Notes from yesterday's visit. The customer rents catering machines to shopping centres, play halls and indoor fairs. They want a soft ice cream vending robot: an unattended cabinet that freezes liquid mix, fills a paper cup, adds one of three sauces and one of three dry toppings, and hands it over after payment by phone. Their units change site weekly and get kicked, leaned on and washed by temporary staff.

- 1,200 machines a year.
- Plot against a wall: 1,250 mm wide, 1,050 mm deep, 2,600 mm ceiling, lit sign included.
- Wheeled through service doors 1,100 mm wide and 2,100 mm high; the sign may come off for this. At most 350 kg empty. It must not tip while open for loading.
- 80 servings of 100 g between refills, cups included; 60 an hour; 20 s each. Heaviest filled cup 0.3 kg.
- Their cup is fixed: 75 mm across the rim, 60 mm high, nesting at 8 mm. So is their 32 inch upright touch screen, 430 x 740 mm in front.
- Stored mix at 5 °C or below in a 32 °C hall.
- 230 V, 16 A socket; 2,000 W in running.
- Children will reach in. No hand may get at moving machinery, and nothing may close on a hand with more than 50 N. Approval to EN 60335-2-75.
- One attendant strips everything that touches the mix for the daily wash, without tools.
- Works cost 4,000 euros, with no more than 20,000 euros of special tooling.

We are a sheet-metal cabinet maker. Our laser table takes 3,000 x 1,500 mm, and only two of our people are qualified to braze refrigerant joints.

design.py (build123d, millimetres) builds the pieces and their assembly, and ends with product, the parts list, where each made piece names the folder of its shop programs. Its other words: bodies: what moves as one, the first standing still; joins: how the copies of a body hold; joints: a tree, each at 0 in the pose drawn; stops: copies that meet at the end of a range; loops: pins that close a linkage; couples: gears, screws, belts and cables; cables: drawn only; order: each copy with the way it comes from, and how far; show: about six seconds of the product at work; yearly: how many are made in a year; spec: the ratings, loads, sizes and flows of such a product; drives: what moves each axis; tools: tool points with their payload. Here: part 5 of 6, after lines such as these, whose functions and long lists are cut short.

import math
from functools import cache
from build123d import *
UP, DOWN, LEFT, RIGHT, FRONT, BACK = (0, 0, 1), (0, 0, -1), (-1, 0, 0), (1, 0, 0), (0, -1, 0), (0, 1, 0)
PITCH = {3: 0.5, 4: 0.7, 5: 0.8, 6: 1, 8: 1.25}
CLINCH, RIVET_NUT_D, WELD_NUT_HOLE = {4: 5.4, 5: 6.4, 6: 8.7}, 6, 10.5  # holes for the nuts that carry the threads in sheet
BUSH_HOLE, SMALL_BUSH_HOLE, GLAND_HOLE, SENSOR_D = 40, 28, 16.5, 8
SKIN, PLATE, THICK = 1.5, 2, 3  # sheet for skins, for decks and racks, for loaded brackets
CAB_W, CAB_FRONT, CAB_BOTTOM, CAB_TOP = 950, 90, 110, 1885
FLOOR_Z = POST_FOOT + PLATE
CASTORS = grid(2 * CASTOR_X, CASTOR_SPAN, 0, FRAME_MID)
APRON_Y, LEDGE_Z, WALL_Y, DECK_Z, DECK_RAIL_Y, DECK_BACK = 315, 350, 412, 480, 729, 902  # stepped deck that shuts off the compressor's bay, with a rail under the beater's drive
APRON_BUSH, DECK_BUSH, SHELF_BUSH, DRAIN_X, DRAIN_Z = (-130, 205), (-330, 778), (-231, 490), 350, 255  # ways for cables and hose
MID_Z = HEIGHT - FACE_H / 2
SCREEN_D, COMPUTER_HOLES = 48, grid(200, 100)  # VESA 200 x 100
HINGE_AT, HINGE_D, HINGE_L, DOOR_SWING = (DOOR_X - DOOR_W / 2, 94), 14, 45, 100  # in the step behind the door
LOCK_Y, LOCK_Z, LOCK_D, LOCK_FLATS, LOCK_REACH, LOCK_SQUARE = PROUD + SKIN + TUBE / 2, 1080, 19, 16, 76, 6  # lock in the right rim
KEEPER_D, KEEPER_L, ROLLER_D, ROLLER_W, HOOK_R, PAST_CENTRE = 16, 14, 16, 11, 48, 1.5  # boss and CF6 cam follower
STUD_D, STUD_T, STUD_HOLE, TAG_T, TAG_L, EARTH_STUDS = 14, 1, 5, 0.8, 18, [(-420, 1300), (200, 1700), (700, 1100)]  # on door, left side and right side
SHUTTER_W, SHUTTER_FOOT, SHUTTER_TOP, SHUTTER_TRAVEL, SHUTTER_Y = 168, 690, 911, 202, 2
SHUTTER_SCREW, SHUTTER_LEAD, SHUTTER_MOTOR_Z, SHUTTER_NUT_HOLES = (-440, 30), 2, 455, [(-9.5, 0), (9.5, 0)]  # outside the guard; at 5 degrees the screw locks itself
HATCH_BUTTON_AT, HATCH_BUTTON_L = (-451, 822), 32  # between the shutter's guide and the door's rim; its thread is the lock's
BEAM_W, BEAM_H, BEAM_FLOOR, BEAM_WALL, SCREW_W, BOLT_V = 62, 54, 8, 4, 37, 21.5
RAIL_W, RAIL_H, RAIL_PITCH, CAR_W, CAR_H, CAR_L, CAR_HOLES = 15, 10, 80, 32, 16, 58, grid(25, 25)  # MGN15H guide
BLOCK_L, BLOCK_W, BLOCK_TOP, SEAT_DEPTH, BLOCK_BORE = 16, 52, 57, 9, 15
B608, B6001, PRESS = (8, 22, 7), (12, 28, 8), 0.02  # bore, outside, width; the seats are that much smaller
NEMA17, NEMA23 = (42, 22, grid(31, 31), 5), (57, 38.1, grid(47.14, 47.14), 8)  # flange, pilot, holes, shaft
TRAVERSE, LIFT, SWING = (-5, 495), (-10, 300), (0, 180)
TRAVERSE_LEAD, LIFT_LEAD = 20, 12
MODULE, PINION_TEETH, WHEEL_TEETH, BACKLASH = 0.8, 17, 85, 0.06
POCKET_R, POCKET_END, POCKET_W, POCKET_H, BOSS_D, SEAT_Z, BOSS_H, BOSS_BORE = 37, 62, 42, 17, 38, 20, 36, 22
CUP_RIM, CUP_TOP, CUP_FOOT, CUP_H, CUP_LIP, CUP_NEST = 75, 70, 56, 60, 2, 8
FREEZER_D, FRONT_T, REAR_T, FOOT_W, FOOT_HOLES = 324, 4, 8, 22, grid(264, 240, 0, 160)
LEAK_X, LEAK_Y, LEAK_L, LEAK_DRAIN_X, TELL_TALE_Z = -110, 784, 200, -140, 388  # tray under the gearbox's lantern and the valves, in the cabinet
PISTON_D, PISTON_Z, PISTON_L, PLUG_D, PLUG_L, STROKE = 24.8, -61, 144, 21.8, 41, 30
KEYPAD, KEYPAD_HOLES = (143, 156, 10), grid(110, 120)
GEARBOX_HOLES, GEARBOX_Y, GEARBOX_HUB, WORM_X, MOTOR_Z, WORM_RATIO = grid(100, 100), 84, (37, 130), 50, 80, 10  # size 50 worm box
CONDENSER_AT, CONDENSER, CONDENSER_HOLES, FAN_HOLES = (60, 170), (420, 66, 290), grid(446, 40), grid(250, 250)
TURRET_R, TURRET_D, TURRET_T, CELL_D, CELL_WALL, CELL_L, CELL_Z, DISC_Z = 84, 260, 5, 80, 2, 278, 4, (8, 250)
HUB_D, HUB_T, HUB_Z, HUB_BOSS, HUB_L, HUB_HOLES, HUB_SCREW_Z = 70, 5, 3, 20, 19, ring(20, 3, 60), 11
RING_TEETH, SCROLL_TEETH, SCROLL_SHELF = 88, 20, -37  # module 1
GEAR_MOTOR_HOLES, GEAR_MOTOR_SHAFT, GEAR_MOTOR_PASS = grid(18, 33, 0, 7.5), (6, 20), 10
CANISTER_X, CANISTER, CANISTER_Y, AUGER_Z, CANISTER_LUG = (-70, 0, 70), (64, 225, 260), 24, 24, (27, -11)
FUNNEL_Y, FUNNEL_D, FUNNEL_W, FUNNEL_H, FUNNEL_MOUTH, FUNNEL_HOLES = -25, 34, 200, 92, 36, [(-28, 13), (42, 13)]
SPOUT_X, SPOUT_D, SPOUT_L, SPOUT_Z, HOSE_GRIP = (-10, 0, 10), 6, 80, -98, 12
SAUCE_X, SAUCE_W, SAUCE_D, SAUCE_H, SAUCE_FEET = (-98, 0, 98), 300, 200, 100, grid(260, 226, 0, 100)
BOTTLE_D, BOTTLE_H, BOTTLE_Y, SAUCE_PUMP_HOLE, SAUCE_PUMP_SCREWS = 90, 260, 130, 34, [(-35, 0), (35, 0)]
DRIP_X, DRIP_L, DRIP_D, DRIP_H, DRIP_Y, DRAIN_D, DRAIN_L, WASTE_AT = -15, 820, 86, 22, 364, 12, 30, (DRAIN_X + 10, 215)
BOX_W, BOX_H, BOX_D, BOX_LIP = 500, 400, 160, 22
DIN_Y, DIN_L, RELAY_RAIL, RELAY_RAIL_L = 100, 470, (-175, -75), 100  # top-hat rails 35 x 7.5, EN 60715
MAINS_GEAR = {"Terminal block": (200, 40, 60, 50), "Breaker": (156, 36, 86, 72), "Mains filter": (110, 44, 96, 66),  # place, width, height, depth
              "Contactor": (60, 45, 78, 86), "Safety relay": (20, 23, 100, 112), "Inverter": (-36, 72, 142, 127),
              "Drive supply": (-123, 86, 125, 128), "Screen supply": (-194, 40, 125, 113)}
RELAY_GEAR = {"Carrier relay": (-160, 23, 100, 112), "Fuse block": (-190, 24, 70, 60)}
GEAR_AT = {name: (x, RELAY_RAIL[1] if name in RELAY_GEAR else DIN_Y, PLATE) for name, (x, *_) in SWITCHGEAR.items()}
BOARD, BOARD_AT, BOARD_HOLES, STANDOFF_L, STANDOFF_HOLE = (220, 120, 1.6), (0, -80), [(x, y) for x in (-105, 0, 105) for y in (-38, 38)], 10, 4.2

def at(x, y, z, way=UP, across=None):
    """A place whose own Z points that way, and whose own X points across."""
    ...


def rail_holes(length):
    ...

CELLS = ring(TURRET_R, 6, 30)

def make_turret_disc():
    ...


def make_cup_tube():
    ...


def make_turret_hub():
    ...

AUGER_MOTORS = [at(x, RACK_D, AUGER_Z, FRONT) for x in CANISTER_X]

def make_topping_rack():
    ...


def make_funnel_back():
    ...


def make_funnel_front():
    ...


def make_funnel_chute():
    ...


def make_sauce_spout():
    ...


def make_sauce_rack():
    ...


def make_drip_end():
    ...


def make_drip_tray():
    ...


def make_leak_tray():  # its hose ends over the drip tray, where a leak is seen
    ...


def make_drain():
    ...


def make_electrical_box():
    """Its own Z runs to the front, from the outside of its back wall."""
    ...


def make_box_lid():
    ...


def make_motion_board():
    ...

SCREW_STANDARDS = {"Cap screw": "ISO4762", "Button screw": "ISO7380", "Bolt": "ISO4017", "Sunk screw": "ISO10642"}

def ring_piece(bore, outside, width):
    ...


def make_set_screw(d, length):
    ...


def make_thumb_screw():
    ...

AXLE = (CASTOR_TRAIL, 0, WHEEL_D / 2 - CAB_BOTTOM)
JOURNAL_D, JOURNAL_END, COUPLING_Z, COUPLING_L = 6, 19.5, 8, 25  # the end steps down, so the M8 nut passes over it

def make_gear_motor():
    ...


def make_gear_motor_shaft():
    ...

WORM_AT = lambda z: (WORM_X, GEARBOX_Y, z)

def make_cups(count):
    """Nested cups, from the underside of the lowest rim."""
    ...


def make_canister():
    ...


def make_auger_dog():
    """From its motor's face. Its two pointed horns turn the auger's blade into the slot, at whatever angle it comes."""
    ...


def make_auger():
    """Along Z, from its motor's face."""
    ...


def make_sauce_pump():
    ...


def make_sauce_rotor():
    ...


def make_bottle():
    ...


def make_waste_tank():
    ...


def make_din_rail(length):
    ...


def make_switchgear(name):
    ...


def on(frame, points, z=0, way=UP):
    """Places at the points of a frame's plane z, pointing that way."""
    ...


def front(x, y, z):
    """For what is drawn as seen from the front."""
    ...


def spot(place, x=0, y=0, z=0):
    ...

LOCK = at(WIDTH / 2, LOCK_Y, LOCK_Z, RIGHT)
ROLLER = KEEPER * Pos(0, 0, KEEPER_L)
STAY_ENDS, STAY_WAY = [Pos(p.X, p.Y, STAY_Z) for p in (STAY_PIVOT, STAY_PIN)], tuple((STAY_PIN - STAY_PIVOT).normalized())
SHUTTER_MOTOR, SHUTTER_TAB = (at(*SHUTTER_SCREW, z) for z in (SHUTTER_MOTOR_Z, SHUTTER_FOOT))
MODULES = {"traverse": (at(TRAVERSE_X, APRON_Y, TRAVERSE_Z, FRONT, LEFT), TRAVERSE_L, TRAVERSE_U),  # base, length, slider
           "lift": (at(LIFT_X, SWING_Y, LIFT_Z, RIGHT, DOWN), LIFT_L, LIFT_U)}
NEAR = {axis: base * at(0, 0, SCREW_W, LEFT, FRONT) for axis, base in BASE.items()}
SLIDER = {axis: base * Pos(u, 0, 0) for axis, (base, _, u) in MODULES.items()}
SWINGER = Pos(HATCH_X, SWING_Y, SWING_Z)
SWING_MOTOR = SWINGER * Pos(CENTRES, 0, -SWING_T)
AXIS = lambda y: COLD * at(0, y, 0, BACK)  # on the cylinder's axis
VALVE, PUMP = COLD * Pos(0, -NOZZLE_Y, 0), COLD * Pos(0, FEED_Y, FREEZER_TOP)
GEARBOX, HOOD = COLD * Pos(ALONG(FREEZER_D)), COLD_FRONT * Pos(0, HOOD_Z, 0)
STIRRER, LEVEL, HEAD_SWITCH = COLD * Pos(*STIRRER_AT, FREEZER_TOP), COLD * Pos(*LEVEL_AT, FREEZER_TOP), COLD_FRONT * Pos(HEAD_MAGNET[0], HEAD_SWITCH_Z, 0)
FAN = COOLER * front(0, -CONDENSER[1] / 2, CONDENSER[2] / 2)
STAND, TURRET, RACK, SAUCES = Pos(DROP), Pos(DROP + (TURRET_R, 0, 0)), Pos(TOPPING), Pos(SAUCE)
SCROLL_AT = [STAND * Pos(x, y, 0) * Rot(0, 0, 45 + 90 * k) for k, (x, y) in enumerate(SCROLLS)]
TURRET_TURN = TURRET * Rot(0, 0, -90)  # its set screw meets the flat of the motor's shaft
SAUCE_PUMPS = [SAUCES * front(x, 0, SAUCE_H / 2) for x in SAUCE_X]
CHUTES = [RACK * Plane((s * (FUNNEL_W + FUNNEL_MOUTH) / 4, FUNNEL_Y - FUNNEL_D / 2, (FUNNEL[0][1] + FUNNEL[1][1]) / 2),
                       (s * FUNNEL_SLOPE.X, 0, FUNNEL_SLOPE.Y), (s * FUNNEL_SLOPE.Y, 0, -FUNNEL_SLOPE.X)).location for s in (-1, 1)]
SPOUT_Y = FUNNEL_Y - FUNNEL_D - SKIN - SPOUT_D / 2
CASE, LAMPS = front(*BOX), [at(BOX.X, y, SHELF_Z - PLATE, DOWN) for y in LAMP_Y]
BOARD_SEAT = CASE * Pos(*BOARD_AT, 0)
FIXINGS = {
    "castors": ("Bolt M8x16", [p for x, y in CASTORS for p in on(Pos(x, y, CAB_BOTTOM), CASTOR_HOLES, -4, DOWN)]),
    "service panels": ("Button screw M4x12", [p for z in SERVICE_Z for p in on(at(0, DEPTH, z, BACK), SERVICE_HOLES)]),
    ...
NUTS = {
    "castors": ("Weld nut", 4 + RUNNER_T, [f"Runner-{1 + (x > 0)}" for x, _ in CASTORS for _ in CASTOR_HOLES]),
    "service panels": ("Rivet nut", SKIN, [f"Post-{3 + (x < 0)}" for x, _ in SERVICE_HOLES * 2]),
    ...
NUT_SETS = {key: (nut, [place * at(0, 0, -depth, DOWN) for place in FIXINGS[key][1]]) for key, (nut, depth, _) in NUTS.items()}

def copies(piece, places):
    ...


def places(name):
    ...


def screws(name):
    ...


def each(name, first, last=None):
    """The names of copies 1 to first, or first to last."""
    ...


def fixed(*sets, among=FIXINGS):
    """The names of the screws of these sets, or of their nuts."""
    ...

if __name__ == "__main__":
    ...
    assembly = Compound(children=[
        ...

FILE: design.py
        TURRET_TURN * Pos(0, 0, HUB_Z) * make_turret_hub(),  # Turret hub-1
        TURRET_TURN * at(GEAR_MOTOR_SHAFT[0] / 2 + 5.5, 0, HUB_Z + HUB_SCREW_Z, RIGHT) * make_set_screw(4, 6),  # Hub screw-1
        *copies(make_turret_disc(), [TURRET_TURN * Pos(0, 0, z) * Rot(0, 0, a) for z, a in zip(DISC_Z, (0, 60))]),  # Turret disc
        *copies(make_cup_tube(), on(TURRET_TURN, CELLS, CELL_Z)),  # Cup tube
        *copies(make_cups(19), on(TURRET_TURN, CELLS[:4] + CELLS[5:], CUP_H - CUP_LIP)),  # Cup stack
        STAND * Pos(0, 0, SCROLL_SHELF) * make_cups(4),  # Next cups-1
        RACK * make_topping_rack(),  # Topping rack-1
        *copies(make_gear_motor(), [RACK * motor for motor in AUGER_MOTORS]),  # Auger motor
        *copies(make_gear_motor_shaft(), [RACK * motor for motor in AUGER_MOTORS]),  # Auger shaft
        *copies(make_auger_dog(), [RACK * motor for motor in AUGER_MOTORS]),  # Auger dog
        *copies(make_canister(), [RACK * Pos(x, CANISTER_Y, 0) for x in CANISTER_X]),  # Canister
        *copies(make_auger(), [RACK * motor for motor in AUGER_MOTORS]),  # Auger
        RACK * Pos(0, FUNNEL_Y, 0) * make_funnel_back(),  # Funnel back-1
        RACK * front(0, FUNNEL_Y - FUNNEL_D, 0) * make_funnel_front(),  # Funnel front-1
        *copies(make_funnel_chute(), CHUTES),  # Funnel chute
        *copies(make_sauce_spout(), [RACK * Pos(x, SPOUT_Y, SPOUT_Z) for x in SPOUT_X]),  # Sauce spout
        SAUCES * make_sauce_rack(),  # Sauce rack-1
        *copies(make_sauce_pump(), SAUCE_PUMPS),  # Sauce pump
        *copies(make_sauce_rotor(), SAUCE_PUMPS),  # Sauce rotor
        *copies(make_bottle(), [SAUCES * Pos(x, BOTTLE_Y, 0) for x in SAUCE_X]),  # Sauce bottle
        Pos(DRIP_X, DRIP_Y, LEDGE_Z) * make_drip_tray(),  # Drip tray-1
        *copies(make_drip_end(), [at(DRIP_X + x, DRIP_Y, LEDGE_Z, RIGHT) for x in (-DRIP_L / 2 - SKIN, DRIP_L / 2)]),  # Drip end
        Pos(DRAIN_X, DRIP_Y, LEDGE_Z + SKIN - DRAIN_L) * make_drain(),  # Drain-1
        Pos(LEAK_X, LEAK_Y, DECK_Z) * make_leak_tray(),  # Leak tray-1
        *copies(make_drip_end(), [at(LEAK_X + x, LEAK_Y, DECK_Z, RIGHT) for x in (-LEAK_L / 2 - SKIN, LEAK_L / 2)]),  # Drip end
        Pos(LEAK_DRAIN_X, LEAK_Y, DECK_Z + SKIN - DRAIN_L) * make_drain(),  # Drain-2
        Pos(*WASTE_AT, FLOOR_Z) * make_waste_tank(),  # Waste tank-1

        CASE * make_electrical_box(),  # Electrical box-1
        CASE * Pos(0, 0, BOX_D) * make_box_lid(),  # Box lid-1
        CASE * Pos(0, DIN_Y, PLATE) * make_din_rail(DIN_L),  # Switchgear rail-1
        CASE * Pos(*RELAY_RAIL, PLATE) * make_din_rail(RELAY_RAIL_L),  # Relay rail-1
        CASE * Pos(GEAR_AT["Terminal block"]) * make_switchgear("Terminal block"),  # Terminal block-1
        CASE * Pos(GEAR_AT["Breaker"]) * make_switchgear("Breaker"),  # Breaker-1
        CASE * Pos(GEAR_AT["Mains filter"]) * make_switchgear("Mains filter"),  # Mains filter-1
        CASE * Pos(GEAR_AT["Contactor"]) * make_switchgear("Contactor"),  # Contactor-1
        CASE * Pos(GEAR_AT["Safety relay"]) * make_switchgear("Safety relay"),  # Safety relay-1
        CASE * Pos(GEAR_AT["Inverter"]) * make_switchgear("Inverter"),  # Inverter-1
        CASE * Pos(GEAR_AT["Drive supply"]) * make_switchgear("Drive supply"),  # Drive supply-1
        CASE * Pos(GEAR_AT["Screen supply"]) * make_switchgear("Screen supply"),  # Screen supply-1
        CASE * Pos(GEAR_AT["Carrier relay"]) * make_switchgear("Carrier relay"),  # Carrier relay-1
        CASE * Pos(GEAR_AT["Fuse block"]) * make_switchgear("Fuse block"),  # Fuse block-1
        *copies(ring_piece(3, STANDOFF_HOLE, STANDOFF_L), on(BOARD_SEAT, BOARD_HOLES)),  # Standoff
        BOARD_SEAT * Pos(0, 0, STANDOFF_L) * make_motion_board(),  # Motion board-1

        *screws("Cap screw M3x12"),  # Cap screw M3x12
        *screws("Cap screw M3x25"),  # Cap screw M3x25
        *screws("Cap screw M3x30"),  # Cap screw M3x30
        *screws("Cap screw M3x60"),  # Cap screw M3x60
        *screws("Cap screw M4x8"),  # Cap screw M4x8
        *screws("Cap screw M4x10"),  # Cap screw M4x10
        *screws("Cap screw M4x12"),  # Cap screw M4x12
        *screws("Cap screw M5x10"),  # Cap screw M5x10
        *screws("Cap screw M5x14"),  # Cap screw M5x14
        *screws("Cap screw M5x55"),  # Cap screw M5x55
        *screws("Button screw M3x6"),  # Button screw M3x6
        *screws("Button screw M3x8"),  # Button screw M3x8
        *screws("Button screw M4x6"),  # Button screw M4x6
        *screws("Button screw M4x8"),  # Button screw M4x8
        *screws("Button screw M4x10"),  # Button screw M4x10
        *screws("Button screw M4x12"),  # Button screw M4x12
        *screws("Button screw M4x14"),  # Button screw M4x14
        *screws("Sunk screw M5x12"),  # Sunk screw M5x12
        *copies(make_thumb_screw(), places("Thumb screw M4x8")),  # Thumb screw M4x8
        *screws("Bolt M6x30"),  # Bolt M6x30
        *screws("Bolt M8x16"),  # Bolt M8x16
        *screws("Bolt M8x20"),  # Bolt M8x20
    ])


# ---- Pieces

PINK, WHITE, BLACK, STEEL, ALUMINIUM = "#fbc4ea paint", "white paint", "black plastic", "stainless steel", "aluminium"


def made(material, finish, *names):
    return {name: {"folder": name.lower().replace(" ", "_"), "material": material, "finish": finish} for name in names}


def bought(what, *parts, **more):
    """One bought unit: its pieces as (name, finish, grams), or with their threads as a fourth."""
    return {name: {"bought": what, "finish": finish, "grams": grams, **({"threads": rest[0]} if rest else {}), **more} for name, finish, grams, *rest in parts}


def threads(d, points, start, end, male=False, pitch=None):
    return [{"male": male, "d": d, "pitch": pitch or PITCH[d], "from": [x, y, start], "to": [x, y, end]} for x, y in points]


CENTRE = [(0, 0)]
STEPPER_THREADS, GEAR_MOTOR_THREADS = threads(3, NEMA17[2], 0, -5), threads(3, GEAR_MOTOR_HOLES, 0, -6)
JOURNAL_THREAD, SENSOR_THREAD = threads(8, CENTRE, B608[2] - SEAT_DEPTH, COUPLING_Z, True), threads(8, CENTRE, 0, -5, True, 1)
FAN_THREADS = [{"male": False, "d": 4, "pitch": PITCH[4], "from": [x, -CONDENSER[1] / 2, CONDENSER[2] / 2 + z],
      "to": [x, 8 - CONDENSER[1] / 2, CONDENSER[2] / 2 + z]} for x, z in FAN_HOLES]

PIECES = {
    **made("mild steel S235", WHITE, "Cross rail", "Post", "Runner", "Keeper", "Sensor bracket", "Stay lug", "Door brace", "Hinge block", "Lock post", "Header bracket",
           "Header pad", "Door foot"),
    **made("mild steel S235", "zinc steel", "Lock cam", "Door stay"),
    **made("steel DC01", PINK, "Side", "Roof", "Back", "Service panel", "Door face", "Face rim", "Door panel", "Left rim", "Right rim", "Door flange"),
    **made("steel DC01", WHITE, "Floor", "Deck", "Shelf", "Shutter bracket", "Sauce rack", "Lamp shade"),
    **made("steel DC01", "#f4c3c6 paint", "Shutter"),
    **made("mild steel S235", "#f4c3c6 paint", "Shutter arm"),
    **made("steel DC01", "light grey paint", "Electrical box", "Box lid"),
    **made("galvanised steel DX51D", "zinc steel", "Unit tray"),
    **made("PC", "#5b8fd0 clear", "Window"),
    **made("acrylic", "opal white plastic", "Header face", "Header frame", "Header back"),
    **made("acrylic", "#ec2fbe plastic", "Sign plaque", "Sign underline"),
    **made("acrylic", BLACK, "Turret disc"),
    **made("acrylic", "clear", "Cup tube"),
    **made("copolyester", "clear", "Head"),
    **made("acetal (POM)", "white plastic", "Shutter guide", "Scraper", "Piston", "Nozzle", "Cup nest", "Turret bearing"),
    **made("foam", "white plastic", "Lid pad"),
    **made("aluminium 6063-T6", ALUMINIUM, "Traverse beam", "Lift beam"),
    **made("aluminium 6061-T6", ALUMINIUM, "Bearing block", "Slider", "Traverse mount", "Lift mount", "Swing housing", "Turret hub"),
    **made("stainless steel 303", STEEL, "Swing spindle", "Swing pinion", "Piston pin"),
    **made("stainless steel 420", STEEL, "Drive shaft"),
    **made("brass C360", "brass", "Swing wheel"),
    **made("stainless steel 304", STEEL, "Traverse cover", "Lift cover", "Column bracket", "Swing bracket", "Cup arm", "Freezer front", "Freezer rear", "Freezer side",
           "Freezer top", "Freezer bottom", "Cylinder", "End cap", "Feed tube", "Tank floor", "Tank side", "Tank lid", "Beater shaft", "Spider",
           "Beater flight", "Keypad hood", "Cup stand", "Topping rack", "Funnel back", "Funnel front", "Funnel chute", "Sauce spout", "Drip tray", "Drip end", "Drain",
           "Leak tray", "Hatch guard"),
    **made("copper", "copper", "Evaporator", "Tank coil", "Tank feed", "Suction pipe", "Discharge pipe", "Liquid pipe"),
    **made("FR4", "green plastic", "Motion board"),

    **{name: {"bought": f"{SCREW_STANDARDS[name.split(' M')[0]]} {name.split()[-1]}", "finish": STEEL} for name, _ in FIXINGS.values() if "Thumb" not in name},
    **{name: {"bought": standard} for name, standard in {
        "Bearing nut": "ISO7040 M8", **{f"Clinch nut M{d}": f"CLINCH M{d}" for d in CLINCH},
        "Knurled nut": "DIN466 M4", "Standoff": "STANDOFF M3x10", "Gland": "GLAND M16",
        "Pinion screw": "ISO4026 M3x3", "Hub screw": "ISO4026 M4x6", "Insert": "INSERT M4x8", "Magnet": "MAGNET 6x3", "Screw bearing outer": "BEARING 608",
        "Screw bearing inner": "BEARING 608", "Swing bearing outer": "BEARING 6001", "Swing bearing inner": "BEARING 6001"}.items()},
    # Clinch studs of the kind for stainless sheet: harder than it, and unplated, as mix and wash water wet them
    **{name: {"bought": standard, "material": "stainless steel A286", "finish": STEEL} for name, standard in {"Head stud": "STUD M6x35", "Flush stud": "STUD M4x16"}.items()},
    "Head ring": {"bought": "ORING 94x3", "material": "silicone"},
    "Piston ring": {"bought": "ORING 20x3", "material": "silicone"},
    "Plug ring": {"bought": "ORING 17x3", "material": "silicone"},
    "Pump ring": {"bought": "ORING 12x2.5", "material": "silicone"},
    "Nozzle ring": {"bought": "ORING 26x2", "material": "silicone"},
    "Pin ring": {"bought": "ORING 4x1.5", "material": "silicone"},
    **bought("knurled screw DIN 653 M4 x 8, stainless", ("Thumb screw M4x8", STEEL, 6, threads(4, CENTRE, 0, -8, True))),
    **bought("weld nut DIN 929 M8", ("Weld nut", "steel", 6, threads(8, CENTRE, 0, 6.5)), material="mild steel S235"),
    **bought("blind rivet nut M4, flush head", ("Rivet nut", "zinc steel", 1.2, threads(4, CENTRE, 4, 10.5))),
    **bought("rubber buffer 14 x 16 with M4 bush", ("Shutter stop", "black rubber", 4, threads(4, CENTRE, 0, 16))),
    **bought("push-in cable bush 28", ("Small bush", BLACK, 2), material="PA6"),
    **bought("horn seal 22 x 44 x 18 for soft ice cream freezers, food grade", ("Shaft seal", "black rubber", 9), material="silicone"),
    **bought("plain bush 22 x 25 x 15, food-grade polymer", ("Beater bush", "white plastic", 2.4), material="acetal (POM)"),
    **bought("parallel key DIN 6885 3 x 3 x 12", ("Swing key", "steel", 1)),
    **bought("parallel key DIN 6885 8 x 7 x 50", ("Drive key", "steel", 21)),
    **bought("large washer 4.3 x 16 x 1", ("Wheel washer", STEEL, 1.5)),
    **bought("large washer 4.3 x 16 x 1, zinc plated", ("Window washer", "zinc steel", 1.5)),
    **bought("double-sided acrylic foam tape 9 x 1", ("Window tape", "grey plastic", 12), material="foam"),
    **bought("shaft end washer 8.4 x 34 x 4", ("Drive washer", STEEL, 27)),
    **bought("projection weld screw M4 x 16, flat head 14", ("Weld stud", "steel", 2.4, threads(4, CENTRE, STUD_T, STUD_T + 16, True)), material="mild steel S235"),
    **bought("flange nut DIN 6923 M4", ("Flange nut", "zinc steel", 1.2, threads(4, CENTRE, 0, 4.6))),
    **bought("shoulder screw 8 x 3.5, M6", ("Shoulder screw", STEEL, 8, threads(6, CENTRE, 0, -8, True))),
    **bought("shoulder screw 8 x 6.5, M6", ("Stay screw", STEEL, 9, threads(6, CENTRE, 0, -8, True))),
    **bought("fibre friction washer 8.2 x 20 x 1", ("Friction washer", "#8a3b2b plastic", 0.4), material="phenolic laminate"),
    **bought("two disc springs 18 x 8.2 x 0.5 in series", ("Disc springs", "blackened steel", 1.6), material="spring steel"),
    **bought("cam follower CF6, 16 x 11", ("Roller stud", "steel", 8, threads(6, CENTRE, 0, -12, True)), ("Keeper roller", "steel", 11)),
    **bought("push-in conduit clip 10", ("Conduit clip", BLACK, 2), material="PA6"),
    **bought("lock nut M16 x 1.5", ("Gland nut", "brass", 8, threads(16, CENTRE, 0, 5, pitch=1.5))),
    **bought("star knob M6, 30 across", ("Hand nut", BLACK, 12, threads(6, CENTRE, 0, 18))),
    **bought("push-in cable bush 40", ("Cable bush", BLACK, 4), material="PA6"),
    **bought("self-adhesive rubber buffer 8 x 10", ("Buffer", "black rubber", 0.6), material="rubber NBR"),
    **bought("swivel castor 70, 200 kg, with brake", ("Castor plate", "blackened steel", 230), ("Castor fork", "blackened steel", 260), ("Castor wheel", BLACK, 130)),
    **bought("weld-on lift-off hinge 14 x 90", ("Hinge pin", PINK, 110), ("Hinge socket", PINK, 40), material="mild steel S235"),
    **bought("cam lock 19 x 76, 16 across its flats", ("Lock body", "chrome", 80, threads(LOCK_D, CENTRE, -1, -LOCK_REACH, True, 1)),
             ("Lock plug", "chrome", 50, threads(4, CENTRE, -LOCK_REACH - THICK, 7.9 - LOCK_REACH))),
    **bought("lock nut M19 x 1", ("Lock nut", "zinc steel", 3, threads(LOCK_D, CENTRE, 0, 3, pitch=1))),
    **bought("self-adhesive soft foam strip 9 x 5.5, semi-closed EPDM", ("Door gasket", "black rubber", 60), material="foam"),
    **bought("LED neon strip 8 x 16, 12 V 30 W, self-adhesive", ("Lit edge", "#7fe6e0 plastic", 650), material="PVC"),
    **bought("LED bar 12 V 8 W, self-adhesive", ("Header lamp", "white plastic", 60)),
    **bought("LED work lamp 24 V 6 W", ("Work lamp", "white plastic", 180)),
    **bought("UV-C lamp 24 V 8 W", ("UV lamp", "#b9a8f0 plastic", 200)),
    **bought("32 inch open-frame touch screen 12 V 45 W", ("Screen", BLACK, 7500, threads(4, COMPUTER_HOLES, -SCREEN_D, 8 - SCREEN_D)),
          ("Display", "#f3f1f4 plastic", 2500)),
    **bought("vending computer 12 V 15 W with 4G, Wi-Fi and MDB", ("Computer", "dark grey paint", 750)),
    **bought("4G and Wi-Fi roof antenna", ("Antenna", BLACK, 60, threads(16, CENTRE, 0, -10, True, 1.5))),
    **bought("plunger interlock switch M8 x 1, 24 V, two contacts, of which one closes when pulled out for service", ("Door switch", STEEL, 15, SENSOR_THREAD)),
    **bought("emergency stop button 40 in its box, 24 V, two break contacts", ("Stop button", "red plastic", 140)),
    **bought("magnetic safety switch 24 V, two reed contacts", ("Head switch", "grey plastic", 12)),
    **bought("flush push button M19 x 1, red, 24 V, two changeover contacts", ("Hatch button", "red plastic", 30, threads(LOCK_D, CENTRE, -1, -HATCH_BUTTON_L, True, 1))),
    **bought("Hall proximity switch M8 x 1, 24 V", ("Index switch", STEEL, 12, SENSOR_THREAD)),
    **bought("lock nut M8 x 1", ("Switch nut", STEEL, 2, threads(SENSOR_D, CENTRE, 0, 3, pitch=1))),
    **bought("ring terminal M4, 2.5 mm2", ("Earth lug", "brass", 1.2)),
    **bought("serrated lock washer DIN 6798 M4", ("Lock washer", "zinc steel", 0.2)),
    **bought("push-in membrane bush 10", ("Lead bush", BLACK, 0.5), material="PA6"),
    **bought("pressure-sensitive safety edge 4 x 6", ("Safety edge", "#f4c3c6 plastic", 6), material="rubber EPDM"),
    **bought("inductive safety switch M8 x 1, 24 V, 2 mm, two channels", ("Shutter switch", STEEL, 12, SENSOR_THREAD)),
    **bought("photoelectric sensor M8 x 1, 24 V", ("Photo sensor", STEEL, 12, SENSOR_THREAD)),
    **bought("inductive proximity switch M8 x 1, 24 V, IP67, 3 mm on all metals", ("Home switch", STEEL, 12, SENSOR_THREAD)),

    **bought("NTC temperature probe M6", ("Probe", STEEL, 10, threads(6, CENTRE, 0, -8, True))),
    **bought("NTC temperature probe 6 x 73, push-in", ("Cylinder probe", STEEL, 14)),
    **bought("conductive level probe 175, 24 V", ("Level probe", STEEL, 40)),
    **bought("tank stirrer with gear motor 24 V 6 W, 120 rpm", ("Stirrer motor", STEEL, 300), ("Stirrer", STEEL, 190)),
    **bought("linear guide MGN15H x 576", ("Traverse rail", "steel", 600), ("Traverse car", "steel", 92, threads(3, CAR_HOLES, CAR_H, CAR_H - 5))),
    **bought("linear guide MGN15H x 386", ("Lift rail", "steel", 410), ("Lift car", "steel", 92, threads(3, CAR_HOLES, CAR_H, CAR_H - 5))),
    **bought("lead screw 12 x 20 with flanged nut, ends machined", ("Traverse screw", STEEL, 470, JOURNAL_THREAD), ("Traverse nut", BLACK, 10)),
    **bought("lead screw Tr12 x 12 with flanged nut, ends machined", ("Lift screw", STEEL, 310, JOURNAL_THREAD), ("Lift nut", BLACK, 10)),
    **bought("clamp coupling 20 x 25, 6 to 8", ("Traverse coupling", ALUMINIUM, 18)),
    **bought("clamp coupling 20 x 25, 6 to 5", ("Lift coupling", ALUMINIUM, 19)),
    **bought("NEMA 23 closed-loop stepper motor 24 V 3 A, 1.8 N m, with encoder and RS-485 driver", ("Traverse stator", "black paint", 900),
          ("Traverse rotor", "steel", 330)),
    **bought("NEMA 17 closed-loop stepper motor 24 V 1.7 A, 0.55 N m, with spring brake 0.4 N m, encoder and RS-485 driver", ("Lift stator", "black paint", 490, STEPPER_THREADS),
          ("Lift rotor", "steel", 100)),
    **bought("NEMA 17 closed-loop stepper motor 24 V 1.5 A, 0.45 N m, with encoder and RS-485 driver", ("Swing stator", "black paint", 270, STEPPER_THREADS),
          ("Swing rotor", "steel", 80)),
    **bought("NEMA 17 brushless servo motor 24 V 26 W, 4000 rpm, with lead screw Tr8 x 2, nut and RS-485 driver", ("Shutter stator", "black paint", 270, STEPPER_THREADS),
             ("Shutter screw", STEEL, 160), ("Shutter nut", "brass", 13, threads(3, SHUTTER_NUT_HOLES, 0, -3.5))),
    **bought("worm reducer size 50, 10 to 1, with four-pole motor 230 V 750 W", ("Gearbox", "#3d6fb0 paint", 2700), ("Worm wheel", "steel", 1200),
             ("Beater stator", "#3d6fb0 paint", 7600), ("Beater rotor", "steel", 3300)),
    **bought("push rod actuator 24 V 25 W, 300 N, stroke 30, self-locking, with end switches", ("Push rod case", "dark grey plastic", 520), ("Push rod", STEEL, 90)),
    **bought("freezer controller with keypad, 24 V 3 W", ("Keypad", "#141a24 plastic", 260, threads(4, KEYPAD_HOLES, 0, 6))),
    **bought("mix and air gear pump with motor 24 V 40 W and relief valve 1 bar", ("Mix pump", STEEL, 1200), ("Mix pump rotor", "steel", 300)),
    **bought("two-part polyurethane resin, foamed in place", ("Foam", "#e8d98a plastic", 480), material="resin"),
    **bought("hermetic compressor 1.5 hp R404A, 230 V 1100 W, with overload, rubber mounts and service valve", ("Compressor", "black paint", 24000), material="mild steel S235"),
    **bought("finned condenser 420 x 290, three rows, with high-pressure switch", ("Condenser", ALUMINIUM, 5200, FAN_THREADS), material="copper"),
    **bought("axial fan 240 with motor 230 V 50 W", ("Fan frame", "black paint", 1700), ("Fan impeller", BLACK, 550)),
    **bought("filter drier, 8 to 6, with service valve", ("Drier", "copper", 210), material="copper"),
    **bought("twin expansion valve with two stop solenoids 24 V 8 W", ("Expansion valve", "brass", 480), material="brass CW617N"),
    **bought("evaporator pressure regulator with suction tee and low-pressure switch", ("Pressure regulator", "brass", 620), material="brass CW617N"),
    **bought("self-adhesive foam pipe tape 50 x 3, wound on in two layers", ("Lagging", "black rubber", 25), material="foam"),
    **bought("self-adhesive soft foam strip 10 x 30", ("Duct seal", "black rubber", 15), material="foam"),
    **bought("cup separator 75 with gear motor 24 V 8 W and cam switch", ("Separator housing", BLACK, 230), ("Ring gear", "white plastic", 12),
          ("Scroll", "white plastic", 16),
             ("Separator motor", "dark grey paint", 150), ("Separator shaft", "steel", 20)),
    **bought("worm gear motor 24 V 6 W, 5 rpm, with Hall encoder", ("Turret motor", "zinc steel", 160, GEAR_MOTOR_THREADS), ("Turret shaft", "steel", 20)),
    **bought("worm gear motor 24 V 12 W, 60 rpm", ("Auger motor", "zinc steel", 160, GEAR_MOTOR_THREADS), ("Auger shaft", "steel", 20)),
    **bought("canister drive dog with 6 mm D bore", ("Auger dog", "white plastic", 8), material="acetal (POM)"),
    **bought("topping canister 2.5 l with auger and lid", ("Canister", "white plastic", 420), ("Auger", "white plastic", 30),
          material="PP"),
    **bought("peristaltic pump with gear motor 24 V 10 W", ("Sauce pump", BLACK, 190), ("Sauce rotor", "white plastic", 30)),
    **bought("sauce bottle 1.3 l with dip tube", ("Sauce bottle", "white plastic", 110), material="PP"),
    **bought("waste tank 1.7 l with float switch", ("Waste tank", "white plastic", 210), material="PP"),
    **bought("paper cup 75 x 60", ("Cup", "#8fd8e4 plastic", 5), prop=True),
    **bought("19 nested paper cups", ("Cup stack", "#8fd8e4 plastic", 95), prop=True),
    **bought("4 nested paper cups", ("Next cups", "#8fd8e4 plastic", 20), prop=True),
    **bought("top-hat rail 35 x 7.5 x 470", ("Switchgear rail", "zinc steel", 150)),
    **bought("top-hat rail 35 x 7.5 x 100", ("Relay rail", "zinc steel", 32)),
    **bought("safety relay 24 V, 2 x 6 A, with rail clip", ("Carrier relay", "yellow plastic", 180)),
    **bought("fuse block 12 V, 7.5 A and 5 A, with rail clip", ("Fuse block", "grey plastic", 50)),
    **bought("terminal block with earth terminals and rail clip", ("Terminal block", "grey plastic", 90)),
    **bought("residual-current circuit breaker 230 V 16 A 30 mA, curve C, type F, with rail clip", ("Breaker", "white plastic", 210)),
    **bought("mains filter 230 V 16 A with rail clip", ("Mains filter", ALUMINIUM, 350)),
    **bought("contactor 12 A, coil 24 V, with rail clip", ("Contactor", "light grey plastic", 480)),
    **bought("safety relay 24 V, 2 x 12 A, with rail clip", ("Safety relay", "yellow plastic", 200)),
    **bought("inverter 230 V 750 W with safe torque off and rail clip", ("Inverter", "dark grey plastic", 1100)),
    **bought("power supply 24 V 320 W with rail clip", ("Drive supply", ALUMINIUM, 1100)),
    **bought("power supply 12 V 120 W with rail clip", ("Screen supply", ALUMINIUM, 620)),
}

# ---- What moves as one

ONE = lambda *names: [f"{name}-1" for name in names]
HEADER_COPIES = [*ONE("Header face", "Header frame", "Header back", "Sign plaque", "Sign underline"), *each("Header lamp", 2), *each("Header bracket", 2),
                 *each("Header pad", 2), *fixed("header back", "header front", "header")]
WINDOW_STUDS, WINDOW_WASHERS, WINDOW_NUTS = each("Weld stud", 20, 26), each("Window washer", 7), each("Flange nut", 21, 27)
BODIES = {
    "cabinet": [],
    "door": [*ONE("Door face", "Door panel", "Left rim", "Right rim", "Door flange", "Door gasket", "Lit edge", "Lock body", "Lock nut", "Earth lug",
                  "Lock washer", "Screen", "Display", "Computer", "Window", "Hatch guard", "Shutter bracket", "Shutter stator", "Stay lug", "Shoulder screw",
                  "Lock post", "Window tape", "Shutter switch", "Door foot", "Hatch button"), "Lock nut-2", "Sensor bracket-6", *WINDOW_STUDS, *WINDOW_WASHERS, *WINDOW_NUTS,
             *each("Face rim", 2), *each("Door brace", 3), *each("Hinge block", 3), *each("Hinge socket", 3), *each("Lead bush", 2), *each("Weld stud", 15), *each("Flange nut", 13),
             *each("Shutter guide", 2), *each("Sensor bracket", 3), *each("Photo sensor", 3), *each("Shutter stop", 2), *fixed("computer", "shutter motor"), *HEADER_COPIES],
    "lock": [*ONE("Lock plug", "Lock cam"), *fixed("lock cam")],
    "stay": ONE("Door stay"),
    "keeper roller": ONE("Keeper roller"),
    "shutter": [*ONE("Shutter", "Shutter arm", "Safety edge", "Shutter nut"), *fixed("shutter nut")],
    "shutter screw": ONE("Shutter screw"),
    "traverse screw": [*ONE("Traverse screw", "Traverse coupling", "Traverse rotor", "Bearing nut"), *each("Screw bearing inner", 2)],
    "column": [*ONE("Traverse car", "Traverse nut", "Slider", "Column bracket", "Lift beam", "Lift rail", "Lift mount", "Lift stator", "Lift cover"), "Home switch-2",
               *each("Bearing block", 3, 4), *each("Screw bearing outer", 3, 4), *each("Buffer", 3, 4), *each("Conduit clip", 2, 3),
               *fixed("traverse nut", "traverse slider", "traverse load", "lift feet", "lift rail", "lift mount", "lift blocks", "lift cover")],
    "lift screw": [*ONE("Lift screw", "Lift coupling", "Lift rotor"), "Bearing nut-2", *each("Screw bearing inner", 3, 4)],
    "swing unit": [*ONE("Lift car", "Lift nut", "Swing bracket", "Swing housing", "Swing stator"), "Slider-2", "Home switch-3", "Conduit clip-4", *each("Swing bearing outer", 2),
                   *fixed("lift nut", "lift slider", "lift load", "swing motor", "swing housing")],
    "swing rotor": ONE("Swing rotor", "Swing pinion", "Pinion screw"),
    "arm": [*ONE("Swing spindle", "Swing key", "Swing wheel", "Wheel washer", "Cup arm", "Cup nest", "Cup"), *each("Swing bearing inner", 2),
            *fixed("swing wheel", "arm", "nest")],
    "beater": [*ONE("Worm wheel", "Drive shaft", "Drive key", "Drive washer", "Beater shaft", "Shaft seal"), *each("Beater flight", 12), *each("Spider", 4), *each("Scraper", 3),
               *fixed("drive shaft")],
    "beater rotor": ONE("Beater rotor"),
    "piston": ONE("Piston", "Piston ring", "Plug ring", "Piston pin", "Pin ring", "Push rod"),
    "mix pump": ONE("Mix pump rotor"),
    "stirrer": ONE("Stirrer"),
    "fan": ONE("Fan impeller"),
    "turret": [*ONE("Turret shaft", "Turret hub", "Hub screw"), *each("Turret disc", 2), *each("Cup tube", 6), *each("Cup stack", 5), *each("Magnet", 2, 7),
               *fixed("turret")],
    "separator": ONE("Separator shaft", "Scroll"),
    "ring gear": ONE("Ring gear"),
    **{f"scroll {k}": [f"Scroll-{k}"] for k in (2, 3, 4)},
    **{f"auger {k}": [f"Auger shaft-{k}", f"Auger dog-{k}", f"Auger-{k}"] for k in (1, 2, 3)},
    **{f"sauce pump {k}": [f"Sauce rotor-{k}"] for k in (1, 2, 3)},
    **{f"swivel {k}": [f"Castor fork-{k}"] for k in (1, 2, 3, 4)},
    **{f"wheel {k}": [f"Castor wheel-{k}"] for k in (1, 2, 3, 4)},
}


def join(kind, first, *others):
    return [[first, other, kind] for other in others]


def pairs(kind, firsts, seconds):
    return [[a, b, kind] for a, b in zip(firsts, seconds)]


JOINS = [
    # Cabinet and door: MIG on the frame, stitch and plug welds on the skins
    *(j for rail in each("Cross rail", 2) for j in join("weld", rail, *each("Runner", 2), "Floor-1")),
    *pairs("weld", each("Post", 4) * 2, [f"Cross rail-{k}" for k in (1, 1, 2, 2, 3, 3, 4, 4)]),
    *join("weld", "Side-1", "Post-1", "Post-4", "Deck-1", "Shelf-1", "Roof-1", *each("Hinge pin", 3)),
    *join("weld", "Side-2", "Post-2", "Post-3", "Deck-1", "Shelf-1", "Roof-1"),
    *join("weld", "Cross rail-3", "Stay lug-2"), *join("weld", "Post-2", "Keeper-1", "Sensor bracket-5"), *join("weld", "Deck-1", "Floor-1", "Sensor bracket-4"),
    *join("weld", "Cross rail-5", "Deck-1", *each("Side", 2)), *join("weld", "Shelf-1", "Lamp shade-1"),
    *join("weld", "Door face-1", *each("Face rim", 2), *each("Sensor bracket", 3), "Shutter bracket-1"), *join("weld", "Door brace-3", "Stay lug-1"),
    *pairs("weld", each("Weld stud", 19), ["Door face-1"] * 15 + each("Side", 2) + ONE("Electrical box", "Box lid")),
    *pairs("weld", each("Header pad", 2), ONE("Left rim", "Right rim")), *pairs("weld", each("Header pad", 2), ["Door flange-1"] * 2),
    *join("weld", "Door panel-1", *each("Face rim", 2), "Left rim-1", "Right rim-1"), *join("weld", "Door flange-1", "Left rim-1", "Right rim-1"),
    *(j for brace in each("Door brace", 3) for j in join("weld", brace, *ONE("Left rim", "Right rim", "Door panel"))),
    *pairs("weld", each("Door brace", 3), each("Hinge block", 3)), *join("weld", "Door flange-1", *each("Hinge block", 3), *each("Hinge socket", 3)),
    *join("glue", "Lit edge-1", *each("Face rim", 2)),
    *join("weld", "Door foot-1", "Right rim-1", "Door panel-1", "Door flange-1"),
    *join("weld", "Lock post-1", "Door brace-2", "Right rim-1", "Door panel-1"), *join("weld", "Left rim-1", "Sensor bracket-6"), *join("weld", "Door face-1", *WINDOW_STUDS),
    *join("glue", *ONE("Window tape", "Door face", "Window")), *join("glue", "Door flange-1", "Door gasket-1"),
    *join("glue", "Shutter-1", "Safety edge-1"), *join("weld", "Shutter-1", "Shutter arm-1"),
    *join("glue", "Header face-1", *ONE("Header frame", "Sign plaque", "Sign underline")),
    *join("glue", "Header back-1", *each("Header lamp", 2)),
    # Nuts and studs in sheet
    *(j for key, (nut, _, hosts) in NUTS.items()
      for j in pairs({"Weld nut": "weld", "Rivet nut": "crimp"}.get(nut, "press"), fixed(key, among=NUT_SETS), hosts * len(NUT_SETS[key][1]))),
    *pairs("press", each("Flush stud", 7), ["Freezer top-1"] * 2 + ["Cup stand-1"] * 3 + ["Freezer top-1"] * 2),
    # The bushes and clips snap in by small lips, which are left out
    *pairs("press", each("Cable bush", 8), ["Deck-1"] * 3 + ["Shelf-1"] + ["Electrical box-1"] * 4),
    *pairs("press", each("Small bush", 3), ONE("Keypad hood", "Cup stand", "Deck")), *pairs("press", each("Lead bush", 2), ONE("Left rim", "Face rim")),
    *pairs("press", each("Conduit clip", 4), ONE("Floor", "Lift beam", "Lift beam", "Swing bracket")),
    # Carrier
    *pairs("press", each("Bearing block", 4), each("Screw bearing outer", 4)), *pairs("glue", each("Bearing block", 4), each("Buffer", 4)),
    *join("press", "Traverse screw-1", *each("Screw bearing inner", 2)), *join("press", "Lift screw-1", *each("Screw bearing inner", 3, 4)),
    *join("clamp", *ONE("Traverse coupling", "Traverse screw", "Traverse rotor")), *join("clamp", *ONE("Lift coupling", "Lift screw", "Lift rotor")),
    *join("press", "Swing housing-1", *each("Swing bearing outer", 2)), *join("press", "Swing spindle-1", *each("Swing bearing inner", 2)),
    *join("rests", "Cup-1", "Cup nest-1"),
    # Freezer: TIG on stainless, dressed flush under the lid and the head. The coils are soldered on; the pipes' joints are brazed by torch
    *join("press", "Freezer front-1", *each("Head stud", 4)), *join("weld", *ONE("Cylinder", "Freezer front", "End cap", "Feed tube")),
    *join("weld", "Tank floor-1", *each("Tank side", 2), "Feed tube-1"), *join("weld", "Freezer top-1", *each("Tank side", 2)), *join("weld", *each("Tank side", 2)),
    *join("weld", "Freezer rear-1", "End cap-1"),
    *(j for side in each("Freezer side", 2) for j in join("weld", side, *ONE("Freezer front", "Freezer rear", "Freezer top", "Freezer bottom"))),
    *join("solder", *ONE("Evaporator", "Cylinder", "Expansion valve")), *join("solder", "Tank coil-1", *each("Tank side", 2)),
    *join("solder", *ONE("Tank feed", "Tank coil", "Expansion valve")), *join("solder", *ONE("Pressure regulator", "Evaporator", "Tank coil", "Suction pipe")),
    *join("solder", *ONE("Compressor", "Suction pipe", "Discharge pipe")), *join("solder", *ONE("Condenser", "Discharge pipe", "Drier")),
    *join("solder", *ONE("Liquid pipe", "Drier", "Expansion valve")), *join("glue", "Foam-1", *each("Freezer side", 2)),
    *join("glue", *ONE("Lagging", "Suction pipe")), *join("glue", *ONE("Duct seal", "Condenser")), *join("glue", "Cylinder probe-1", "Freezer side-2"),
    *join("press", "End cap-1", "Beater bush-1"), *join("rests", "Freezer top-1", *ONE("Tank lid", "Level probe")), *join("glue", *ONE("Tank lid", "Lid pad")),
    *join("weld", "Beater shaft-1", *each("Spider", 4), *each("Beater flight", 12)), *join("press", *ONE("Beater shaft", "Shaft seal")),
    *join("snap", *ONE("Pin ring", "Piston")), *join("press", "Head-1", *each("Insert", 4)), *join("glue", *ONE("Head", "Magnet")),
    *join("weld", "Leak tray-1", "Drain-2", *each("Drip end", 3, 4)), *join("rests", *ONE("Leak tray", "Deck")),
    # Dispensers and electrics
    *join("glue", "Turret disc-1", *each("Magnet", 2, 7)), *pairs("press", each("Auger shaft", 3), each("Auger dog", 3)),
    *(j for disc in each("Turret disc", 2) for j in join("glue", disc, *each("Cup tube", 6))),
    *(j for chute in each("Funnel chute", 2) for j in join("weld", chute, *ONE("Funnel back", "Funnel front"))), *join("weld", "Funnel front-1", *each("Sauce spout", 3)),
    *join("rests", "Shelf-1", *each("Sauce bottle", 3)), *join("weld", *ONE("Drip tray", "Drain"), *each("Drip end", 2)), *join("rests", *ONE("Drip tray", "Deck")),
    *join("rests", *ONE("Waste tank", "Floor")),
    *join("press", "Electrical box-1", *each("Standoff", 6)), *join("clamp", "Switchgear rail-1", *ONE(*MAINS_GEAR)),
    *join("clamp", "Relay rail-1", *ONE(*RELAY_GEAR)),
]


def joint(name, on, place, axis, kind="hinge", moves=None, **more):
    return {"name": name, "type": kind, "on": on, "moves": moves or name, "at": spot(place), "axis": axis, **more}


JOINTS = [
    joint("traverse", "cabinet", SLIDER["traverse"] * Pos(0, 0, BEAM_FLOOR + RAIL_H), RIGHT, "slide", "column", range=TRAVERSE),
    joint("lift", "column", SLIDER["lift"] * Pos(0, 0, BEAM_FLOOR + RAIL_H), UP, "slide", "swing unit", range=LIFT),
    joint("swing", "swing unit", SWINGER * Pos(0, 0, SEAT_Z + B6001[2]), UP, moves="arm", range=SWING),
    joint("traverse screw", "cabinet", NEAR["traverse"], RIGHT),
    joint("lift screw", "column", NEAR["lift"], UP),
    joint("swing rotor", "swing unit", SWING_MOTOR, UP),
    joint("beater", "cabinet", AXIS(FREEZER_D + GEARBOX_Y), BACK),
    joint("beater rotor", "cabinet", GEARBOX * Pos(WORM_AT(MOTOR_Z)), UP),
    joint("piston", "cabinet", VALVE, UP, "slide", range=(0, STROKE)),
    joint("mix pump", "cabinet", PUMP, UP),
    joint("stirrer", "cabinet", STIRRER * Pos(0, 0, 30), UP),
    joint("fan", "cabinet", FAN * Pos(0, 0, 50), FRONT),
    joint("turret", "cabinet", TURRET, UP),
    joint("separator", "cabinet", SCROLL_AT[0], UP),
    joint("ring gear", "cabinet", STAND, UP),
    *(joint(f"scroll {k + 1}", "cabinet", SCROLL_AT[k], UP) for k in (1, 2, 3)),
    *(joint(f"auger {k}", "cabinet", RACK * motor, FRONT) for k, motor in enumerate(AUGER_MOTORS, 1)),
    *(joint(f"sauce pump {k}", "cabinet", pump, FRONT) for k, pump in enumerate(SAUCE_PUMPS, 1)),
    joint("door", "cabinet", Pos(*HINGE_AT, MID_Z), DOWN, range=(0, DOOR_SWING), after={"lock": 90}, holds_by=["Lock cam-1", "Keeper roller-1"]),
    joint("keeper roller", "cabinet", ROLLER * Pos(0, 0, ROLLER_W / 2), RIGHT),
    joint("lock", "door", LOCK, RIGHT, range=(0, 90), holds_by=["Lock plug-1", "Lock body-1"]),
    joint("stay", "door", STAY_ENDS[0] * Pos(0, 0, THICK / 2), UP),
    joint("shutter", "door", SHUTTER_TAB, DOWN, "slide", range=(0, SHUTTER_TRAVEL)),
    joint("shutter screw", "door", SHUTTER_MOTOR, UP),
    *(joint(f"swivel {k}", "cabinet", Pos(x, y, CAB_BOTTOM - 15), UP) for k, (x, y) in enumerate(CASTORS, 1)),
    *(joint(f"wheel {k}", f"swivel {k}", Pos(x, y, CAB_BOTTOM) * Pos(AXLE), BACK, holds_by=[f"Castor wheel-{k}", f"Castor fork-{k}"])
      for k, (x, y) in enumerate(CASTORS, 1)),
]

STOPS = [{"joint": name, "at": value, "between": [a, b]} for name, value, a, b in (
    ("traverse", TRAVERSE[0], "Slider-1", "Buffer-2"), ("traverse", TRAVERSE[1], "Slider-1", "Buffer-1"),
    ("lift", LIFT[0], "Slider-2", "Buffer-4"), ("lift", LIFT[1], "Slider-2", "Buffer-3"),
    ("shutter", 0, "Shutter arm-1", "Shutter stop-1"), ("shutter", SHUTTER_TRAVEL, "Shutter arm-1", "Shutter stop-2"),
    ("piston", 0, "Push rod-1", "Push rod case-1"), ("piston", STROKE, "Push rod-1", "Push rod case-1"),
    ("door", DOOR_SWING, "Door stay-1", "Stay screw-1"), ("lock", 0, "Lock plug-1", "Lock body-1"), ("lock", 90, "Lock plug-1", "Lock body-1"))]

LOOPS = [{"between": ["stay", "cabinet"], "type": "slot", "at": spot(STAY_ENDS[1], 0, 0, THICK / 2), "axis": UP, "along": STAY_WAY}]

COUPLES = [
    {"follows": "traverse screw", "drive": "traverse", "ratio": -360 / TRAVERSE_LEAD, "between": ONE("Traverse screw", "Traverse nut"), "unit": True},
    {"follows": "lift screw", "drive": "lift", "ratio": -360 / LIFT_LEAD, "between": ONE("Lift screw", "Lift nut"), "unit": True},
    {"follows": "shutter screw", "drive": "shutter", "ratio": 360 / SHUTTER_LEAD, "between": ONE("Shutter screw", "Shutter nut"), "unit": True},
    {"follows": "swing rotor", "drive": "swing", "ratio": -WHEEL_TEETH / PINION_TEETH, "between": ONE("Swing pinion", "Swing wheel")},
    {"follows": "beater rotor", "drive": "beater", "ratio": WORM_RATIO, "between": ONE("Beater rotor", "Worm wheel"), "unit": True},
    {"follows": "ring gear", "drive": "separator", "ratio": -SCROLL_TEETH / RING_TEETH, "between": ONE("Ring gear", "Scroll")},
    *({"follows": f"scroll {k}", "drive": "ring gear", "ratio": -RING_TEETH / SCROLL_TEETH, "between": [f"Scroll-{k}", "Ring gear-1"]} for k in (2, 3, 4)),
]


def drive(name, by, rated, peak, speed, brake=False):
    return {"joint": name, "by": by, "rated": rated, "peak": peak, "speed": speed, "brake": brake}


DRIVES = [
    drive("traverse", ONE("Traverse stator", "Traverse rotor"), 120, 250, 250),
    drive("lift", ONE("Lift stator", "Lift rotor"), 50, 150, 150, brake=True),
    drive("swing", ONE("Swing stator", "Swing rotor"), 1.6, 2, 180),
    drive("beater", ONE("Beater stator", "Beater rotor"), 42, 63, 840),
    drive("piston", ONE("Push rod case", "Push rod"), 300, 400, 20),
    drive("shutter", ONE("Shutter stator", "Shutter screw"), 25, 30, 80),
    drive("separator", ONE("Separator motor", "Separator shaft"), 0.6, 1, 360),
    drive("turret", ONE("Turret motor", "Turret shaft"), 2, 2.5, 30),
    drive("mix pump", ONE("Mix pump", "Mix pump rotor"), 0.25, 0.6, 7200),
    drive("stirrer", ONE("Stirrer motor", "Stirrer"), 0.2, 0.4, 720),
    drive("fan", ONE("Fan frame", "Fan impeller"), 0.15, 0.25, 8400),
    *(drive(f"auger {k}", [f"Auger motor-{k}", f"Auger shaft-{k}"], 0.8, 1.5, 360) for k in (1, 2, 3)),
    *(drive(f"sauce pump {k}", [f"Sauce pump-{k}", f"Sauce rotor-{k}"], 0.2, 0.5, 1200) for k in (1, 2, 3)),
]


# ---- Order of assembly

def put(names, way=None, travel=None, **more):
    return {"put": names if isinstance(names, list) else [names], **({"from": way, "travel": travel} if way else {}), **more}


def steer(names, *moves):
    """Put in by several straight moves, given from its place outward."""
    return put(names, path=[tuple(Vector(way) * travel) for way, travel in moves])


def screw_in(*sets, room=5, **more):
    return [put(fixed(key), tuple(round(v, 6) for v in Plane(FIXINGS[key][1][0]).z_dir), int(FIXINGS[key][0].split("x")[-1]) + room, **more) for key in sets]


def nuts_in(*sets):
    """Clinch and weld nuts come from their own side of the sheet, rivet nuts from the screw's."""
    way = lambda key: Plane(NUT_SETS[key][1][0]).z_dir * (-1 if NUTS[key][0] == "Rivet nut" else 1)
    return [put(fixed(key, among=NUT_SETS), tuple(round(v, 6) for v in way(key)), 12) for key in sets]


def group(name, *steps):
    return {"group": name, "steps": [s for step in steps for s in (step if isinstance(step, list) else [step])]}


def earthing(k):
    return [f"Lock washer-{k}", f"Earth lug-{k}", f"Flange nut-{12 + k}"]


def module_steps(axis, k, motor_way, top, side):
    """Builds traverse (k = 1) or lift (k = 2) on the bench."""
    name, far_way, length = axis.capitalize(), tuple(-v for v in motor_way), MODULES[axis][1]
    near, far = 2 * k - 1, 2 * k
    off_the_screws = {f"{name} car-1": tuple(Vector(far_way) * (rail_holes(length)[-1][0] - RAIL_PITCH / 2 - MODULES[axis][2]))}
    blocks = [group(f"block {n}", put(f"Bearing block-{n}"), put([f"Screw bearing outer-{n}", f"Screw bearing inner-{n}"], out, 20), put(f"Buffer-{n}", back, 20))
              for n, out, back in ((near, motor_way, far_way), (far, far_way, motor_way))]
    return [*blocks,
            group(f"{axis} spindle", put(ONE(f"{name} screw", f"{name} nut")), put(f"Slider-{k}", far_way, 130), screw_in(f"{axis} nut"),
                  put(f"@block {far}", far_way, 30), put(f"@block {near}", motor_way, 60), put(f"Bearing nut-{k}", motor_way, 30),
                  put(f"{name} mount-1", motor_way, 50), put(f"{name} coupling-1", motor_way, 50), put(ONE(f"{name} stator", f"{name} rotor"), motor_way, 40),
                  screw_in(f"{axis} mount", *["traverse motor"] * (k == 1))),
            group(axis, put(f"{name} beam-1"), put(ONE(f"{name} rail", f"{name} car"), top, 60), screw_in(f"{axis} rail", aside=off_the_screws),
                  put(f"@{axis} spindle", top, 70), screw_in(f"{axis} blocks", f"{axis} slider"), put(f"{name} cover-1", top, 20), screw_in(f"{axis} cover"),
                  put(f"Home switch-{k}", side, 15))]


FAR_OUT = 1000
ORDER = group(
    "all",
    # The cabinet, welded and coated
    group("deck", put("Deck-1"), nuts_in("traverse feet", "freezer", "cup stand", "topping rack"), put("Cross rail-5", DOWN, 340),
          put("Sensor bracket-4", FRONT, 150)),
    group("floor", put("Floor-1"), nuts_in("unit")), group("shelf", put("Shelf-1"), nuts_in("lamps", "stop button", "sauce rack"), put("Lamp shade-1", DOWN, 40)),
    put("Cross rail-1"), put(each("Runner", 2), UP, 60), nuts_in("castors"), put("Cross rail-2", BACK, 60), put(each("Post", 4), UP, 60),
    put("@floor", UP, 1800), put("@deck", UP, 1800),
    put(each("Cross rail", 3, 4), UP, 60), put("Side-1", LEFT, 60), put("@shelf", RIGHT, FAR_OUT), put("Side-2", RIGHT, 60), put("Roof-1", UP, 60),
    put(["Keeper-1", "Sensor bracket-5"], FRONT, 60), put("Stay lug-2", FRONT, 100), put("Weld stud-16", RIGHT, 60), put("Weld stud-17", LEFT, 60),
    [put(name, way, 60) for k, way in ((2, RIGHT), (3, LEFT)) for name in earthing(k)],
    put(each("Hinge pin", 3), LEFT, 40), nuts_in("service panels", "back"),
    [put([f"Castor plate-{k}", f"Castor fork-{k}", f"Castor wheel-{k}"], DOWN, 40) for k in (1, 2, 3, 4)], screw_in("castors"),
    put("Gland-1", DOWN, 50), put("Gland nut-1", UP, 20), put("Antenna-1", UP, 20), put("Gland nut-2", DOWN, 70),
    put(each("Cable bush", 2), FRONT, 20), put(each("Cable bush", 3, 4), UP, 20), put("Photo sensor-4", RIGHT, 20), put("Door switch-1", BACK, 20),
    put(ONE("Roller stud", "Keeper roller"), LEFT, 20), put("Conduit clip-1", UP, 20), put("Small bush-3", FRONT, 20),
    # The cold box, its valves brazed on at the bench, and the condensing unit
    group("leak tray", put("Leak tray-1"), put(each("Drip end", 3, 4), UP, 30), put("Drain-2", DOWN, 20)), steer("@leak tray", (UP, 32), (BACK, 200)),
    group("tank", put("Tank floor-1"), put("Tank side-1", LEFT, 120), put("Tank side-2", RIGHT, 120), put("Tank coil-1", DOWN, 200)),
    group("freezer top", put("Freezer top-1"), put(each("Flush stud", 2) + each("Flush stud", 6, 7), DOWN, 20)),
    group("valve", put("Expansion valve-1"), put("Tank feed-1", UP, 20)),
    group("cold box", put("Freezer front-1"), put(each("Head stud", 4), BACK, 40), put("Cylinder-1", BACK, 30), put("End cap-1", BACK, 30),
          put("Evaporator-1", BACK, 320), put("Feed tube-1", UP, 20), put("@tank", UP, 220), put("Freezer rear-1", BACK, 60), put("@freezer top", UP, 30),
          put("Freezer bottom-1", DOWN, 30), put("Freezer side-1", LEFT, 40), put("Freezer side-2", RIGHT, 40), put("@valve", BACK, 30),
          put("Pressure regulator-1", BACK, 90), put("Cylinder probe-1", RIGHT, 80), put("Foam-1", in_place="poured"), put("Beater bush-1", FRONT, 340)),
    steer("@cold box", (UP, 5), (FRONT, 800)), screw_in("freezer"), put("Head switch-1", FRONT, 40), screw_in("head switch"),
    group("drive shaft", put("Drive shaft-1"), put("Drive key-1", RIGHT, 20)),
    group("beater drive", put(ONE("Gearbox", "Worm wheel", "Beater stator", "Beater rotor")), put("@drive shaft", FRONT, 150), put("Drive washer-1", BACK, 10),
          screw_in("drive shaft")),
    put("@beater drive", BACK, 300), steer(fixed("gearbox")[::3], (BACK, 20), (UP, 200), (BACK, 200)),
    steer(fixed("gearbox")[1:3], (BACK, 20), (RIGHT, 150), (BACK, 200)), put("Probe-1", BACK, 200),
    group("condenser", put("Condenser-1"), put("Drier-1", FRONT, 20), put("Liquid pipe-1", FRONT, 20), put("Duct seal-1", BACK, 20)),
    group("condensing unit", put("Unit tray-1"), nuts_in("compressor", "condenser"), put("Compressor-1", UP, 40), screw_in("compressor"),
          put(ONE("Suction pipe", "Discharge pipe"), RIGHT, 20), put("@condenser", BACK, 300), screw_in("condenser"),
          steer(ONE("Fan frame", "Fan impeller"), (FRONT, 5), (UP, 320)), screw_in("fan")),
    put("@condensing unit", BACK, 600), screw_in("unit"), put("Lagging-1", in_place="wound"),
    group("mix pump", put(ONE("Mix pump", "Mix pump rotor")), put("Pump ring-1", DOWN, 20)),
    steer("@mix pump", (UP, 235), (FRONT, 60), (LEFT, 135), (DOWN, 15), (FRONT, 600)), steer(ONE("Stirrer motor", "Stirrer"), (UP, 200), (FRONT, 620)),
    put(each("Knurled nut", 4), UP, 110), put("Level probe-1", UP, 190),
    # The electrical box
    group("switchgear", put("Switchgear rail-1"), [put(f"{name}-1", LEFT, 520) for name in MAINS_GEAR]),
    group("relays", put("Relay rail-1"), [put(f"{name}-1", LEFT, 100) for name in RELAY_GEAR]),
    group("electrics", put("Electrical box-1"), put("Weld stud-18", FRONT, 180), nuts_in("switchgear", "box", "box lid"), put(each("Standoff", 6), BACK, 20),
          [put(name, FRONT, 180) for name in earthing(4)], put(each("Cable bush", 5, 8), UP, 12), put("@switchgear", FRONT, 180), put("@relays", FRONT, 180),
          screw_in("switchgear"), put("Motion board-1", FRONT, 180), screw_in("board")),
    group("box lid", put("Box lid-1"), [put(name, BACK, 20) for name in ("Weld stud-19", *earthing(5))]),
    steer("@electrics", (UP, 10), (FRONT, 800)), screw_in("box", room=50), steer("@box lid", (FRONT, 20), (UP, 10), (FRONT, 600)), screw_in("box lid"),
    steer(ONE("Work lamp", "UV lamp", "Stop button"), (DOWN, 80), (LEFT, 100), (FRONT, 500)), screw_in("lamps", "stop button", room=80),
    # The dispensers
    group("drip tray", put("Drip tray-1"), put(each("Drip end", 2), UP, 30), put("Drain-1", DOWN, 20)),
    steer("@drip tray", (UP, 32), (FRONT, 400)),
    group("funnel", put("Funnel back-1"), put(each("Funnel chute", 2), FRONT, 20), put("Funnel front-1", FRONT, 20), put(each("Sauce spout", 3), FRONT, 20)),
    group("toppings", put("Topping rack-1"), nuts_in("funnel", "canisters"),
          [put([f"Auger motor-{k}", f"Auger shaft-{k}"], BACK, 40) for k in (1, 2, 3)], screw_in("auger motors"), put(each("Auger dog", 3), FRONT, 30),
          put("@funnel", UP, 120), screw_in("funnel"), [put([f"Canister-{k}", f"Auger-{k}"], FRONT, 340) for k in (1, 2, 3)], screw_in("canisters", room=40)),
    steer("@toppings", (FRONT, 5), (UP, 5), (FRONT, 145), (RIGHT, 15), (FRONT, 600)), screw_in("topping rack"),
    group("turret", put("Turret disc-1"), put(each("Magnet", 2, 7), DOWN, 10), put(each("Cup tube", 6), UP, 20), put("Turret disc-2", UP, 50)),
